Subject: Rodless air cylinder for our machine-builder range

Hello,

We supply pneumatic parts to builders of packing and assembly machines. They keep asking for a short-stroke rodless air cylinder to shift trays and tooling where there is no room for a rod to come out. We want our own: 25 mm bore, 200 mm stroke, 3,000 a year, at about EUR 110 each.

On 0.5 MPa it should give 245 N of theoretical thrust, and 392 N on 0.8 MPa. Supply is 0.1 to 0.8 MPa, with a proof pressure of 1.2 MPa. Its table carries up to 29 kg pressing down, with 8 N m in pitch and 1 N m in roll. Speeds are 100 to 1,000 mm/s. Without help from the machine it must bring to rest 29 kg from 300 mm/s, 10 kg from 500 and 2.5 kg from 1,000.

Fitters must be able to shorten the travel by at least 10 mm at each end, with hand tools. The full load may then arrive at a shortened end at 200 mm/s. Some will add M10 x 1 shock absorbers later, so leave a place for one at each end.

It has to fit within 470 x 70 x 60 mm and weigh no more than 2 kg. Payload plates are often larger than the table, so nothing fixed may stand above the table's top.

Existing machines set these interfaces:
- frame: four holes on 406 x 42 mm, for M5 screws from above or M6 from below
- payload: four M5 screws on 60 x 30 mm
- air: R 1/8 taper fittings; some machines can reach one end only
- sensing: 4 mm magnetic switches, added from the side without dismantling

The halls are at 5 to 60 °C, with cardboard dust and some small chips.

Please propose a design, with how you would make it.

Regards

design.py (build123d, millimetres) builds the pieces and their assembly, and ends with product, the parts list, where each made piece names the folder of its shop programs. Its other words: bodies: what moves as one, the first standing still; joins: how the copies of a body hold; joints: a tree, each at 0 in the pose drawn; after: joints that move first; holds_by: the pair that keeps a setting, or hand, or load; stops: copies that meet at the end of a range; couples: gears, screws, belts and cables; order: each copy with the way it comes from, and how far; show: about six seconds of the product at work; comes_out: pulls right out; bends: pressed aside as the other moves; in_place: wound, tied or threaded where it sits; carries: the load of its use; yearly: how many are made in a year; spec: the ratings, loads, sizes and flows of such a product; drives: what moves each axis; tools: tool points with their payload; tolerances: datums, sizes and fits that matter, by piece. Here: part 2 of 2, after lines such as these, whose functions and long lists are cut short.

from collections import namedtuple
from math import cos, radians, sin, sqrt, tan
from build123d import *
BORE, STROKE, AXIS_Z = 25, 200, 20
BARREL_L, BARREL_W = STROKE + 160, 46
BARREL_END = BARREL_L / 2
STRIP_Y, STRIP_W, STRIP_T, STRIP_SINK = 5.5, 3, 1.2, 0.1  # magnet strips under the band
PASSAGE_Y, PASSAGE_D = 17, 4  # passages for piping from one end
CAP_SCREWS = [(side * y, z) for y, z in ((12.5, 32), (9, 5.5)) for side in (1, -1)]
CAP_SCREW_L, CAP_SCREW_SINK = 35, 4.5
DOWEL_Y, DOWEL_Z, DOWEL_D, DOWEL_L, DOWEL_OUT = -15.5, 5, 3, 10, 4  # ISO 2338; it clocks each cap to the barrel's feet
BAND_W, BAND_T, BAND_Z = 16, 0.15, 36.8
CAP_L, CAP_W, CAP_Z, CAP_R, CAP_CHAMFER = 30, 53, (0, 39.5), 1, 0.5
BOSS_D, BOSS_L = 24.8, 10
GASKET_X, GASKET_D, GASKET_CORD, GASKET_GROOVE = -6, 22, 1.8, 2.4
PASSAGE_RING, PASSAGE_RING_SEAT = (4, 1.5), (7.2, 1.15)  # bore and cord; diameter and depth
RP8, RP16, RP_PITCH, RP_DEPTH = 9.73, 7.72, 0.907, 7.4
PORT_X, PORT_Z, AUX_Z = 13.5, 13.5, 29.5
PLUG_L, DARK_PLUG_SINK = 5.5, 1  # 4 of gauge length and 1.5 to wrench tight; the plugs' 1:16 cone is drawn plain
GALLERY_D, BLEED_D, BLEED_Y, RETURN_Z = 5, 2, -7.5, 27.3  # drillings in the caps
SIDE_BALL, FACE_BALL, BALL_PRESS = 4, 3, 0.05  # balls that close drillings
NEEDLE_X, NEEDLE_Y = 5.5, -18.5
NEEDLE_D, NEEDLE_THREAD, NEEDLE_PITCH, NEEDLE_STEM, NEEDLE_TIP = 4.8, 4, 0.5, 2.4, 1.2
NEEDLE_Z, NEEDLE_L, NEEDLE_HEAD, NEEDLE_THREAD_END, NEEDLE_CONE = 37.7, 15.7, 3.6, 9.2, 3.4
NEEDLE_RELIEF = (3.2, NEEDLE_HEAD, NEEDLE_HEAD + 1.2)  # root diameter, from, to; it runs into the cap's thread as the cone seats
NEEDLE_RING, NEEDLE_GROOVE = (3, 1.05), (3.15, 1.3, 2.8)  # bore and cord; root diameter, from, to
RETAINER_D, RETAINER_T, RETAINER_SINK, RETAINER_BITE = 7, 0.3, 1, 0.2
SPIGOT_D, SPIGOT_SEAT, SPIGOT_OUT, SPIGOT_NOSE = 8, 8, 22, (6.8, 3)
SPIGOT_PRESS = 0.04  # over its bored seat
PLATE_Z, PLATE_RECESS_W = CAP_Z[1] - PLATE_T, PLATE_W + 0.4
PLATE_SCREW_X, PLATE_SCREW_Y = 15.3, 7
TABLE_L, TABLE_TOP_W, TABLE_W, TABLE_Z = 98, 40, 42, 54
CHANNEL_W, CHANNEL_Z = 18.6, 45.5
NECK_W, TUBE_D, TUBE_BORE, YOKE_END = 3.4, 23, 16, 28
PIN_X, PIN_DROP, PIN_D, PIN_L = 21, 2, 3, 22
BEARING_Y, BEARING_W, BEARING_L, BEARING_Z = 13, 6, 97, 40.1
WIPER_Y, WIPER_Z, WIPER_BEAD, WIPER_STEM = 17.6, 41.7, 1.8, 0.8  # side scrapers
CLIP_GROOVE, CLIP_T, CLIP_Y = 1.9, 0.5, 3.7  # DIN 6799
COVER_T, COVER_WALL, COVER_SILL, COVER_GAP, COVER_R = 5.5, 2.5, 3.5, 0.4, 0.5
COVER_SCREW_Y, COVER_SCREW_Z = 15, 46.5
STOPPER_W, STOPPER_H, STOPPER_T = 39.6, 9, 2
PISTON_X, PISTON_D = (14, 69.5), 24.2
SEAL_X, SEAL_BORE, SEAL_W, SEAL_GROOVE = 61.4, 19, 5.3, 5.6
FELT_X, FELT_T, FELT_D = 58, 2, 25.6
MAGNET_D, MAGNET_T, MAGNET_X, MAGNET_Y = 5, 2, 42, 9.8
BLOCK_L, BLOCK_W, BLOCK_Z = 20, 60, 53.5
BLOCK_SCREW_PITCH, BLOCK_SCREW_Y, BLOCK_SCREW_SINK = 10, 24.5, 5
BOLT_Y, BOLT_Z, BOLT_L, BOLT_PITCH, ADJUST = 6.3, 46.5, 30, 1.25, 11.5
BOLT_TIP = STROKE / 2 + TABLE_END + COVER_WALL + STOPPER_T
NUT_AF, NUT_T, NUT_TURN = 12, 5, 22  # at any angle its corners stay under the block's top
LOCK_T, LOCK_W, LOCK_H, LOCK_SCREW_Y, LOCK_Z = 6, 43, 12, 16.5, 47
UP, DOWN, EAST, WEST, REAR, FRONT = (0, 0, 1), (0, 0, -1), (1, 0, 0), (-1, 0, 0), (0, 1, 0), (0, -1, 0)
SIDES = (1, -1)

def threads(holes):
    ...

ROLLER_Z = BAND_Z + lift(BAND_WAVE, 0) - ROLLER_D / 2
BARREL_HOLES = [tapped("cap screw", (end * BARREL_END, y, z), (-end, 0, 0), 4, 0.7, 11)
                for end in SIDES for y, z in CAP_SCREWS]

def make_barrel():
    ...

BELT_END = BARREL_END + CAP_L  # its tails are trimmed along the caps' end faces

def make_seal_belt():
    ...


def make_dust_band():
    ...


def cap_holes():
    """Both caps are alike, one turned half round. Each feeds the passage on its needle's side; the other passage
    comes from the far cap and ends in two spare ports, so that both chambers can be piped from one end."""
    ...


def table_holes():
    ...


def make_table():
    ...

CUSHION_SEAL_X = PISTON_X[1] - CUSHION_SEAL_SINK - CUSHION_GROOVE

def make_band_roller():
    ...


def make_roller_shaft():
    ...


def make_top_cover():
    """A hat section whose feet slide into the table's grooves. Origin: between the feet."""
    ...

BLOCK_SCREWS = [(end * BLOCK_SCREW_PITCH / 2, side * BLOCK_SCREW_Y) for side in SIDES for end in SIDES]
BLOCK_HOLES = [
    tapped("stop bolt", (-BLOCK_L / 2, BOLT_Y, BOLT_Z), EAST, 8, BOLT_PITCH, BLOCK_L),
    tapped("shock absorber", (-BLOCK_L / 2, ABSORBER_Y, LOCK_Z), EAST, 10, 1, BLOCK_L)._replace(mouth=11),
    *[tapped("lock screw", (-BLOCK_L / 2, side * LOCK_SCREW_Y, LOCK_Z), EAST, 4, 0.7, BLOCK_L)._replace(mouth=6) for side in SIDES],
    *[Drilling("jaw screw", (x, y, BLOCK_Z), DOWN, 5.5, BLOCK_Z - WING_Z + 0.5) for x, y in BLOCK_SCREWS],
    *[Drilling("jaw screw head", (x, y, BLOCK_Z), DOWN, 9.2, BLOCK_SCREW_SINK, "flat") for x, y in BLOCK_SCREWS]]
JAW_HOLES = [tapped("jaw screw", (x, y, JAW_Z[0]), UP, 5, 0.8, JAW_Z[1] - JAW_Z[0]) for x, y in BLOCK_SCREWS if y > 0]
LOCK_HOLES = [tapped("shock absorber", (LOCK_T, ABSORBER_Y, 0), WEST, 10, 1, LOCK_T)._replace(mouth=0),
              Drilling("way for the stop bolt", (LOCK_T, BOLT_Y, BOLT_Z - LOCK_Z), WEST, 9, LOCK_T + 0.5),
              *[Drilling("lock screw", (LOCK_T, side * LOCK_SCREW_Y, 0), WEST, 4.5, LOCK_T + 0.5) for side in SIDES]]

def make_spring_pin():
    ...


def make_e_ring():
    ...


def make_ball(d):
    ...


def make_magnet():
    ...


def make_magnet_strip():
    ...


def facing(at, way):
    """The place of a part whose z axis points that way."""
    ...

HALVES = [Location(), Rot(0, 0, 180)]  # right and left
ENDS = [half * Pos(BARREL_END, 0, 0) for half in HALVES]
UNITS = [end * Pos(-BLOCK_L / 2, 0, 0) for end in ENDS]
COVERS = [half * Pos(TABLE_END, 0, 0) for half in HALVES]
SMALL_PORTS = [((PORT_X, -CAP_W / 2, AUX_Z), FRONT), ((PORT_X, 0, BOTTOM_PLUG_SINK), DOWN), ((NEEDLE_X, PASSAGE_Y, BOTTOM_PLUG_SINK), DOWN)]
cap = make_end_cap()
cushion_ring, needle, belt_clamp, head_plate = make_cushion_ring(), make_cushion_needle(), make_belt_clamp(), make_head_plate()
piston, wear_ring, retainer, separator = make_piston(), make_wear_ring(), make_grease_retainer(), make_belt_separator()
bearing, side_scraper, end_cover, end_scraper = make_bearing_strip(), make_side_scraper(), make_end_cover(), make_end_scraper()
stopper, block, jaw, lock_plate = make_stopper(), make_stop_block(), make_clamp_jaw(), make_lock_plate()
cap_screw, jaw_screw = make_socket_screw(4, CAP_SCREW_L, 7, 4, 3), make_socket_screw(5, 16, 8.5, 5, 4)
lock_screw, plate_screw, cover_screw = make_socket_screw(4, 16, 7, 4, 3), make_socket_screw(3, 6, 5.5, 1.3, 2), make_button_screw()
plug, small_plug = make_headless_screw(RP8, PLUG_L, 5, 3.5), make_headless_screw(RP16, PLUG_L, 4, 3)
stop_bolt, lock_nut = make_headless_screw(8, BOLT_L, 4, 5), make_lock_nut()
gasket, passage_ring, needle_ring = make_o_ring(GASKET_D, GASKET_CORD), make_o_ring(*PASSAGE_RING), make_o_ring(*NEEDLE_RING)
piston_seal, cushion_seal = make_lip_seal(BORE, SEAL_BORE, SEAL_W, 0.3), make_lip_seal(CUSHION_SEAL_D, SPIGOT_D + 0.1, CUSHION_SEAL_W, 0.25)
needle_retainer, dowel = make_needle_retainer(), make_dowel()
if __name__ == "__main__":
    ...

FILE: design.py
    side_ball, face_ball, magnet, magnet_strip = make_ball(SIDE_BALL), make_ball(FACE_BALL), make_magnet(), make_magnet_strip()
    spring_pin, e_ring = make_spring_pin(), make_e_ring()

    assembly = Compound(children=[
        Location() * make_barrel(),  # Barrel-1
        *[Pos(0, side * STRIP_Y, BAND_Z - STRIP_SINK) * magnet_strip for side in SIDES],  # Magnet strip
        Location() * make_seal_belt(),  # Seal belt-1
        Pos(0, 0, BAND_Z) * make_dust_band(),  # Dust band-1
        *[end * cap for end in ENDS],  # End cap
        *[end * facing((CAP_L - CAP_SCREW_SINK, y, z), EAST) * cap_screw for end in ENDS for y, z in CAP_SCREWS],  # Cap screw
        *[end * facing((-DOWEL_OUT, DOWEL_Y, DOWEL_Z), EAST) * dowel for end in ENDS],  # Dowel
        *[end * facing((-BOSS_L, 0, AXIS_Z), WEST) * cushion_ring for end in ENDS],  # Cushion ring
        *[end * facing((GASKET_X, 0, AXIS_Z), EAST) * gasket for end in ENDS],  # Barrel gasket
        *[end * facing((PASSAGE_RING_SEAT[1] / 2, side * PASSAGE_Y, PORT_Z), EAST) * passage_ring for end in ENDS for side in SIDES],  # Passage O-ring
        *[end * Pos(NEEDLE_X, NEEDLE_Y, NEEDLE_Z) * needle for end in ENDS],  # Cushion needle
        *[end * Pos(NEEDLE_X, NEEDLE_Y, NEEDLE_Z - sum(NEEDLE_GROOVE[1:]) / 2) * needle_ring for end in ENDS],  # Needle O-ring
        *[end * Pos(NEEDLE_X, NEEDLE_Y, CAP_Z[1] - RETAINER_SINK) * needle_retainer for end in ENDS],  # Needle retainer
        *[end * Pos(NEEDLE_X, (SIDE_BALL - CAP_W) / 2, AXIS_Z) * side_ball for end in ENDS],  # Side ball
        *[end * Pos(FACE_BALL / 2 + 0.1, side * NEEDLE_Y, RETURN_Z) * face_ball for end in ENDS for side in SIDES],  # Face ball
        *[end * facing((CAP_L, 0, AXIS_Z), EAST) * plug for end in ENDS],  # Port plug
        *[facing((end * (BARREL_END + PORT_X), CAP_W / 2, PORT_Z), REAR) * plug for end in SIDES],  # Port plug
        *[end * facing(*port) * small_plug for end in ENDS for port in SMALL_PORTS],  # Small plug
        *[end * facing((PORT_X, CAP_W / 2 - DARK_PLUG_SINK, AUX_Z), REAR) * plug for end in ENDS],  # Black plug
        *[end * Pos(CAP_L, 0, BAND_Z) * belt_clamp for end in ENDS],  # Belt clamp
        *[end * Pos(0, 0, PLATE_Z) * head_plate for end in ENDS],  # Head plate
        *[end * Pos(PLATE_SCREW_X, side * PLATE_SCREW_Y, CAP_Z[1]) * plate_screw for end in ENDS for side in SIDES],  # Plate screw
        Location() * make_table(),  # Table-1
        *[half * Pos(0, 0, AXIS_Z) * piston for half in HALVES],  # Piston
        *[half * Pos(0, 0, AXIS_Z) * wear_ring for half in HALVES],  # Wear ring
        *[half * facing((FELT_X, 0, AXIS_Z), EAST) * retainer for half in HALVES],  # Grease retainer
        *[half * facing((SEAL_X, 0, AXIS_Z), EAST) * piston_seal for half in HALVES],  # Piston seal
        *[half * facing((CUSHION_SEAL_X, 0, AXIS_Z), EAST) * cushion_seal for half in HALVES],  # Cushion seal
        *[half * facing((MAGNET_X, -MAGNET_Y, AXIS_Z), FRONT) * magnet for half in HALVES],  # Switch magnet
        *[half * facing((PIN_X, 0, AXIS_Z - PIN_DROP), FRONT) * spring_pin for half in HALVES],  # Spring pin
        *[half * Pos(YOKE_END, 0, 0) * separator for half in HALVES],  # Belt separator
        facing((0, 0, ROLLER_Z), REAR) * make_band_roller(),  # Band roller-1
        facing((0, 0, ROLLER_Z), REAR) * make_roller_shaft(),  # Roller shaft-1
        *[half * facing((0, CLIP_Y, ROLLER_Z), REAR) * e_ring for half in HALVES],  # E-ring
        *[half * Pos(0, BEARING_Y, BEARING_Z) * bearing for half in HALVES],  # Bearing strip
        *[half * Pos(0, WIPER_Y, WIPER_Z) * side_scraper for half in HALVES],  # Side scraper
        Pos(0, 0, CHANNEL_Z) * make_top_cover(),  # Top cover-1
        *[cover * end_cover for cover in COVERS],  # End cover
        *[cover * Pos(COVER_WALL, 0, 0) * end_scraper for cover in COVERS],  # End scraper
        *[cover * facing((COVER_WALL, 0, COVER_SCREW_Z), EAST) * stopper for cover in COVERS],  # Stopper
        *[cover * facing((COVER_WALL + STOPPER_T, side * COVER_SCREW_Y, COVER_SCREW_Z), EAST) * cover_screw for cover in COVERS for side in SIDES],  # Cover screw
        *[unit * block for unit in UNITS],  # Stop block
        *[unit * half * jaw for unit in UNITS for half in HALVES],  # Clamp jaw
        *[unit * Pos(x, y, BLOCK_Z - BLOCK_SCREW_SINK) * jaw_screw for unit in UNITS for x, y in BLOCK_SCREWS],  # Jaw screw
        *[half * facing((BOLT_TIP + BOLT_L, BOLT_Y, BOLT_Z), EAST) * stop_bolt for half in HALVES],  # Stop bolt
        *[end * facing((-BLOCK_L, BOLT_Y, BOLT_Z), WEST) * Rot(0, 0, -NUT_TURN) * lock_nut for end in ENDS],  # Lock nut
        *[end * Pos(0, 0, LOCK_Z) * lock_plate for end in ENDS],  # Lock plate
        *[end * facing((LOCK_T, side * LOCK_SCREW_Y, LOCK_Z), EAST) * lock_screw for end in ENDS for side in SIDES],  # Lock screw
    ])


def made(folder, material, finish, **more):
    return {"folder": folder, "material": material, "finish": finish, **more}


def bought(name, material, finish, grams, **more):
    return {"bought": name, "material": material, "finish": finish, "grams": grams, **more}


def thread(d, pitch, start, end, male=True):
    return [{"male": male, "d": d, "pitch": pitch, "from": [0, 0, start], "to": [0, 0, end]}]


def put(copies, way, travel):
    return {"put": [copies] if isinstance(copies, str) else copies, "from": way, "travel": travel}


def share(name, n, each):
    """The copies of a piece that belong to end n."""
    return [f"{name}-{each * (n - 1) + k + 1}" for k in range(each)]


# number, name, hand, the way out and the way in, of each end
End = namedtuple("End", "n name hand out inward cap")
BOTH = [End(1, "right", 1, EAST, WEST, "End cap-1"), End(2, "left", -1, WEST, EAST, "End cap-2")]


def piston_steps(e):
    return [{"group": f"{e.name} piston", "steps": [
        {"put": [f"Piston-{e.n}"]}, put(f"Piston seal-{e.n}", e.out, 12), put(f"Cushion seal-{e.n}", e.out, 10),
        put(f"Grease retainer-{e.n}", e.inward, 50), put(f"Wear ring-{e.n}", e.inward, 50),
        put(f"Switch magnet-{e.n}", (0, -e.hand, 0), 8)]}]


def cap_steps(e):
    n, needle_side, (upper, *under) = e.n, (0, -e.hand, 0), share("Small plug", e.n, 3)
    return [
        {"group": f"{e.name} needle", "steps": [{"put": [f"Cushion needle-{n}"]}, put(f"Needle O-ring-{n}", UP, 8)]},
        {"group": f"{e.name} cap", "steps": [
            {"put": [e.cap]}, put(f"Side ball-{n}", needle_side, 8), put(share("Face ball", n, 2), e.inward, 16),
            put(f"Dowel-{n}", e.inward, 18), put(f"Cushion ring-{n}", e.inward, 12), put(f"Barrel gasket-{n}", e.inward, 32),
            put(share("Passage O-ring", n, 2), e.inward, 36), put(f"@{e.name} needle", UP, 22), put(f"Needle retainer-{n}", UP, 5),
            put(f"Port plug-{n}", e.out, 10), put(f"Port plug-{n + 2}", REAR, 10),
            put(under, DOWN, 10), put(upper, needle_side, 10), put(f"Black plug-{n}", (0, e.hand, 0), 10)]},
        put(f"@{e.name} cap", e.out, 70), put(share("Cap screw", n, 4), e.out, 45)]


def cover_steps(e):
    n = e.n
    return [put(f"End cover-{n}", e.out, 12), put(f"End scraper-{n}", e.out, 10), put(f"Stopper-{n}", e.out, 10),
            put(share("Cover screw", n, 2), e.out, 15)]


def stop_steps(e):
    n = e.n
    jaws = [{"put": [name], "from": (0, side * e.hand, 0), "travel": 15} for name, side in zip(share("Clamp jaw", n, 2), SIDES)]
    return [{"group": f"{e.name} stop", "steps": [
        {"put": [f"Stop block-{n}"]}, put(f"Stop bolt-{n}", e.inward, BOLT_L), put(f"Lock nut-{n}", e.inward, 12),
        put(f"Lock plate-{n}", e.out, 10), put(share("Lock screw", n, 2), e.out, 20)]},
        *jaws, put(f"@{e.name} stop", UP, 20), put(share("Jaw screw", n, 4), UP, 25)]


ANODISED, CAP_PAINT, RESIN, NICKEL, STRIP = "aluminium", "#6f7066 paint", "#9d9880 plastic", "nickel", "#8f8778 stainless steel"
IN_PAIRS = ("Piston", "Wear ring", "Grease retainer", "Piston seal", "Cushion seal", "Switch magnet", "Spring pin", "Belt separator",
            "E-ring", "Bearing strip", "Side scraper", "End cover", "End scraper", "Stopper")
NEEDLE_TURNS = (-0.55 / NEEDLE_PITCH * 360, (CAP_Z[1] - RETAINER_SINK - NEEDLE_Z) / NEEDLE_PITCH * 360)  # from its seat to its retainer
NUT_RUN = BARREL_END - BLOCK_L - BOLT_TIP + 1  # until the nut is off its bolt
THRUST, PEAK_THRUST, PAYLOAD = 245, 392, 29  # N at 0.5 and 0.8 MPa; kg
BLOW = 3400  # N, as the full payload meets a stop bolt at 200 mm/s

product = {
    "name": "Rodless air cylinder, 25 mm bore, 200 mm stroke",
    "yearly": 3000,
    "pieces": {
        "Barrel": made("barrel", "aluminium 6063-T6", ANODISED, threads=threads(BARREL_HOLES)),
        "Seal belt": made("seal_belt", "TPU", "#d9d2b4 plastic", flexible=True, set=True),  # bent elastically, not set
        "Dust band": made("dust_band", "stainless spring steel 301", STRIP, flexible=True),
        "End cap": made("end_cap", "aluminium 6061-T6", CAP_PAINT, threads=threads(cap_holes())),
        "Cushion ring": made("cushion_ring", "aluminium 7075-T6", ANODISED),
        "Cushion needle": made("cushion_needle", "free-cutting steel 11SMnPb30", NICKEL,
                               threads=thread(NEEDLE_THREAD, NEEDLE_PITCH, -NEEDLE_RELIEF[2], -NEEDLE_THREAD_END)),
        "Belt clamp": made("belt_clamp", "acetal (POM)", RESIN),
        "Head plate": made("head_plate", "stainless steel 304", "#77736f stainless steel"),
        "Table": made("table", "aluminium 6063-T6", ANODISED, threads=threads(table_holes())),
        "Piston": made("piston", "aluminium 6061-T6", "aluminium"),
        "Wear ring": made("wear_ring", "acetal (POM)", "white plastic"),
        "Grease retainer": made("grease_retainer", "felt", "felt"),
        "Belt separator": made("belt_separator", "acetal (POM)", "white plastic"),
        "Band roller": made("band_roller", "acetal (POM)", "white plastic"),
        "Roller shaft": made("roller_shaft", "stainless steel 303", "stainless steel"),
        "Bearing strip": made("bearing_strip", "acetal (POM)", "white plastic"),
        "Side scraper": made("side_scraper", "TPU", "grey plastic"),
        "Top cover": made("top_cover", "stainless steel 304", "#bdb4a2 stainless steel"),
        "End cover": made("end_cover", "acetal (POM)", RESIN),
        "End scraper": made("end_scraper", "rubber NBR", "black rubber"),
        "Stopper": made("stopper", "steel C45", NICKEL),
        "Stop block": made("stop_block", "aluminium 6061-T6", ANODISED, threads=threads(BLOCK_HOLES)),
        "Clamp jaw": made("clamp_jaw", "aluminium 7075-T6", ANODISED, threads=threads(JAW_HOLES)),
        "Lock plate": made("lock_plate", "aluminium 6061-T6", "#a9aca7 aluminium", threads=threads(LOCK_HOLES)),
        # Screws go in with medium thread locker, plugs with pipe sealant; neither is listed as a join
        "Cap screw": {"bought": f"ISO4762 M4x{CAP_SCREW_L}", "material": "steel", "finish": NICKEL},
        "Jaw screw": {"bought": "ISO4762 M5x16", "material": "steel", "finish": NICKEL},
        "Lock screw": {"bought": "ISO4762 M4x16", "material": "steel", "finish": NICKEL},
        "Cover screw": {"bought": "ISO7380 M3x10", "material": "steel", "finish": NICKEL},
        "Stop bolt": {"bought": f"ISO4026 M8x{BOLT_L}", "material": "steel", "finish": NICKEL},
        "Plate screw": bought("extra-low-head socket screw M3 x 6", "steel", NICKEL, 0.5, threads=thread(3, 0.5, 0, -6)),
        "Lock nut": bought("small hexagon nut M8, 12 across flats, JIS B 1181 class 3", "steel", NICKEL, 2.9, threads=thread(8, BOLT_PITCH, 0, NUT_T, male=False)),
        "Port plug": bought("short hexagon socket taper plug R 1/8", "steel", NICKEL, 2.6, threads=thread(RP8, RP_PITCH, 0, -PLUG_L)),
        "Small plug": bought("short hexagon socket taper plug R 1/16", "steel", NICKEL, 1.6, threads=thread(RP16, RP_PITCH, 0, -PLUG_L)),
        "Black plug": bought("short hexagon socket taper plug R 1/8, black", "steel", "blackened steel", 2.6, threads=thread(RP8, RP_PITCH, 0, -PLUG_L)),
        "Side ball": {"bought": f"BALL {SIDE_BALL}", "material": "steel", "finish": CAP_PAINT},  # bought bare and touched up
        "Face ball": {"bought": f"BALL {FACE_BALL}", "material": "steel"},
        "Barrel gasket": {"bought": f"ORING {GASKET_D}x{GASKET_CORD}", "material": "rubber NBR"},
        "Passage O-ring": {"bought": "ORING {}x{}".format(*PASSAGE_RING), "material": "rubber NBR"},
        "Needle O-ring": {"bought": "ORING {}x{}".format(*NEEDLE_RING), "material": "rubber NBR"},
        "Needle retainer": bought("toothed push-in retaining ring for a 7 mm bore", "spring steel", "blackened steel", 0.05, flexible=True),
        "Piston seal": bought("pneumatic piston lip seal 25 x 19 x 5.3, NBR 80", "rubber NBR", "black rubber", 1.1),
        "Cushion seal": bought("pneumatic cushion seal 8 x 12 x 3.5, NBR", "rubber NBR", "black rubber", 0.25),
        "Switch magnet": {"bought": f"MAGNET {MAGNET_D}x{MAGNET_T}", "grams": 0.3},
        "Magnet strip": bought("self-adhesive rubber magnet strip 3 x 1.2", "rubber", "black rubber", 4.7),
        "Spring pin": bought(f"slotted spring pin ISO 8752 {PIN_D} x {PIN_L}", "spring steel", "blackened steel", 0.8),
        "E-ring": {"bought": f"DIN6799 {CLIP_GROOVE}", "material": "spring steel"},
        "Dowel": {"bought": f"ISO2338 {DOWEL_D}x{DOWEL_L}", "material": "steel"},
    },
    "bodies": {
        "frame": ["Barrel-1"],
        "table": ["Table-1", "Top cover-1", "Roller shaft-1", *[f"{name}-{e.n}" for name in IN_PAIRS for e in BOTH],
                  *share("Cover screw", 1, 4)],
        "roller": ["Band roller-1"],
        **{f"{e.name} bolt": [f"Stop bolt-{e.n}"] for e in BOTH},
        **{f"{e.name} nut": [f"Lock nut-{e.n}"] for e in BOTH},
        **{f"{e.name} needle": [f"Cushion needle-{e.n}", f"Needle O-ring-{e.n}"] for e in BOTH},
    },
    "joins": [
        ["Roller shaft-1", "Table-1", "rests"],  # the band holds it down in its seat, whichever way up
        *[join for e in BOTH for join in (
            [f"Magnet strip-{e.n}", "Barrel-1", "glue"],
            [f"Cushion ring-{e.n}", e.cap, "press"], [f"Side ball-{e.n}", e.cap, "press"], [f"Needle retainer-{e.n}", e.cap, "press"],
            *[[ball, e.cap, "press"] for ball in share("Face ball", e.n, 2)],
            [f"Switch magnet-{e.n}", f"Wear ring-{e.n}", "press"],
            [f"Spring pin-{e.n}", "Table-1", "press"], [f"Spring pin-{e.n}", f"Piston-{e.n}", "press"],
            [f"Belt separator-{e.n}", "Table-1", "press"],
            [f"Bearing strip-{e.n}", "Table-1", "press"],
            [f"Dowel-{e.n}", e.cap, "press"])],
    ],
    # Only its press fit holds a cushion ring against the seal's drag
    "tolerances": {
        "End cap": {"features": [{"at": [SPIGOT_SEAT / 2 - BOSS_L, 0, AXIS_Z], "d": SPIGOT_D, "size": "H7", "ra": 0.8}]},
        "Cushion ring": {"features": [{"at": [0, 0, -SPIGOT_SEAT / 2], "d": SPIGOT_D + SPIGOT_PRESS, "size": "h7", "ra": 0.8}]},
    },
    "joints": [
        {"name": "stroke", "type": "slide", "on": "frame", "moves": "table", "at": [0, 0, AXIS_Z], "axis": EAST, "range": [-STROKE / 2, STROKE / 2]},
        {"name": "roller", "type": "hinge", "on": "table", "moves": "roller", "at": [0, 0, ROLLER_Z], "axis": REAR},
        # The bolts' range is the rated one; nothing stops them from being screwed further. With its jaws slack a whole
        # unit slides along the wings, but it works only against its cap and is listed as fixed
        *[{"name": f"{e.name} stop", "type": "screw", "on": "frame", "moves": f"{e.name} bolt", "at": [e.hand * BOLT_TIP, e.hand * BOLT_Y, BOLT_Z],
           "axis": e.inward, "pitch": BOLT_PITCH, "range": [0, ADJUST / BOLT_PITCH * 360],
           "after": {f"{e.name} lock": 90}, "holds_by": [f"Lock nut-{e.n}", f"Stop block-{e.n}"]} for e in BOTH],
        *[{"name": f"{e.name} lock", "type": "screw", "on": f"{e.name} bolt", "moves": f"{e.name} nut",
           "at": [e.hand * BOLT_TIP, e.hand * BOLT_Y, BOLT_Z], "axis": e.inward, "pitch": BOLT_PITCH, "range": [0, NUT_RUN / BOLT_PITCH * 360],
           "comes_out": True, "holds_by": [f"Lock nut-{e.n}", f"Stop block-{e.n}"]} for e in BOTH],
        # The lock plate overhangs the needle. It carries nothing without a shock absorber, and comes off with its two screws
        # to set the cushion; block, bolt and stroke stay as set.
        *[{"name": f"{e.name} cushion", "type": "screw", "on": "frame", "moves": f"{e.name} needle",
           "at": [e.hand * (BARREL_END + NEEDLE_X), e.hand * NEEDLE_Y, NEEDLE_Z], "axis": UP, "pitch": NEEDLE_PITCH, "range": NEEDLE_TURNS,
           "holds_by": [f"Needle O-ring-{e.n}", e.cap]} for e in BOTH],
    ],
    "stops": [{"joint": "stroke", "at": e.hand * STROKE / 2, "between": [f"Stopper-{e.n}", f"Stop bolt-{e.n}"]} for e in BOTH],
    "couples": [{"follows": "roller", "drive": "stroke", "between": ["Band roller-1", "Dust band-1"], "friction": True}],
    # Both strips are fast in the caps; the moving group lifts them from their seats and lays them back as it passes.
    "bends": [
        ["Seal belt-1", "Table-1"],
        *[["Seal belt-1", f"{name}-{e.n}"] for name in ("Belt separator", "Piston", "Wear ring", "Grease retainer", "Piston seal") for e in BOTH],
        *[["Dust band-1", copy] for copy in ("Table-1", "Band roller-1", *share("Belt separator", 1, 2), *share("End cover", 1, 2), *share("End scraper", 1, 2))],
    ],
    # Supply: air at 0.1 to 0.8 MPa from a five-port valve outside, to the two front ports. It has no electrics.
    # Table and stops close on each other with the full thrust: the machine that takes the cylinder must guard them.
    # The thrust is pressure times bore, as such cylinders are rated; the seals take about 20 N of it
    # Speed and payload are separate limits. A cushion stops 1.5 J within 0.8 MPa: 29 kg from 300 mm/s, 10 kg from 500,
    # 2.5 kg from 1000. Where a stop bolt shortens the cushion, the table arrives at 200 mm/s at most (0.6 J with 29 kg).
    # More energy needs shock absorbers in the blocks' M10 x 1 holes.
    "drives": [{"joint": "stroke", "by": ["Barrel-1", "Piston-1"], "rated": THRUST, "peak": PEAK_THRUST, "speed": 1000, "brake": False}],
    "tools": [{"on": "Table-1", "at": [0, 0, TABLE_Z], "payload_kg": PAYLOAD}],
    "order": [
        {"put": ["Barrel-1"]}, put(share("Magnet strip", 1, 2), UP, 8),
        *[step for e in BOTH for step in piston_steps(e)],
        {"group": "roller", "steps": [{"put": ["Roller shaft-1"]}, put("Band roller-1", REAR, 14), put(share("E-ring", 1, 2), UP, 8)]},
        {"group": "moving group", "steps": [
            {"put": ["Table-1"]}, put(share("Bearing strip", 1, 2), DOWN, 6),
            put(share("Side scraper", 1, 2), EAST, 100), *[put(f"Belt separator-{e.n}", e.out, 28) for e in BOTH],
            {"put": ["Seal belt-1"], "in_place": "threaded"},  # through the yoke while it is still a short, open tube
            *[put(f"@{e.name} piston", e.out, 40) for e in BOTH], put(share("Spring pin", 1, 2), FRONT, 35)]},
        # The belt is drawn through the bore by its tail, loose under the slot; the wear rings' ramps then press it in.
        put("@moving group", EAST, BARREL_END + BELT_END + 5),
        *[step for e in BOTH for step in cap_steps(e)],
        # A stroke each way seats the belt without stretching it. Its ribs hold it while it is trimmed and clamped.
        put(share("Belt clamp", 1, 2), UP, 12), put("@roller", UP, 16), {"put": ["Dust band-1"], "in_place": "threaded"},
        put(share("Head plate", 1, 2), UP, 10), put(share("Plate screw", 1, 4), UP, 12),
        put("Top cover-1", EAST, 100),
        *[step for e in BOTH for step in cover_steps(e)],
        *[step for e in BOTH for step in stop_steps(e)],
    ],
    "show": [{"move": {"stroke": STROKE / 2}, "seconds": 1}, {"move": {"stroke": -STROKE / 2}, "seconds": 1.5},
             {"move": {"stroke": STROKE / 2}, "seconds": 1.2}, {"move": {"stroke": -STROKE / 2}, "seconds": 1.2},
             {"move": {"stroke": 0}, "seconds": 1}],
    "carries": [{"on": ["Table-1"], "newtons": round(PAYLOAD * 9.81)}],
    "spec": {
        "size": [BARREL_L + 2 * CAP_L, BLOCK_W, TABLE_Z], "grams": 1700, "mates": [["Table-1", "M5"], ["End cap-1", "M6"], ["End cap-2", "M6"]],
        "work": [{"drive": "stroke", "by": "fluid", "out": "stroke", "travel": STROKE, "newtons": THRUST, "rated": PEAK_THRUST}],
        "loads": [{"in": "Barrel-1", "bar": 8}, {"joint": "stroke", "newtons": PEAK_THRUST},
                  {"on": "Stopper-1", "newtons": BLOW, "way": WEST, "at": [BOLT_TIP - STROKE / 2, BOLT_Y, BOLT_Z]}],
        "flows": [{"of": "air", "bar": 8, "in": [e.hand * (BARREL_END + PORT_X), 2 - CAP_W / 2, PORT_Z],
                   "out": [e.hand * (PISTON_X[1] + 10), 0, AXIS_Z], "bore": 4} for e in BOTH],
    },
}
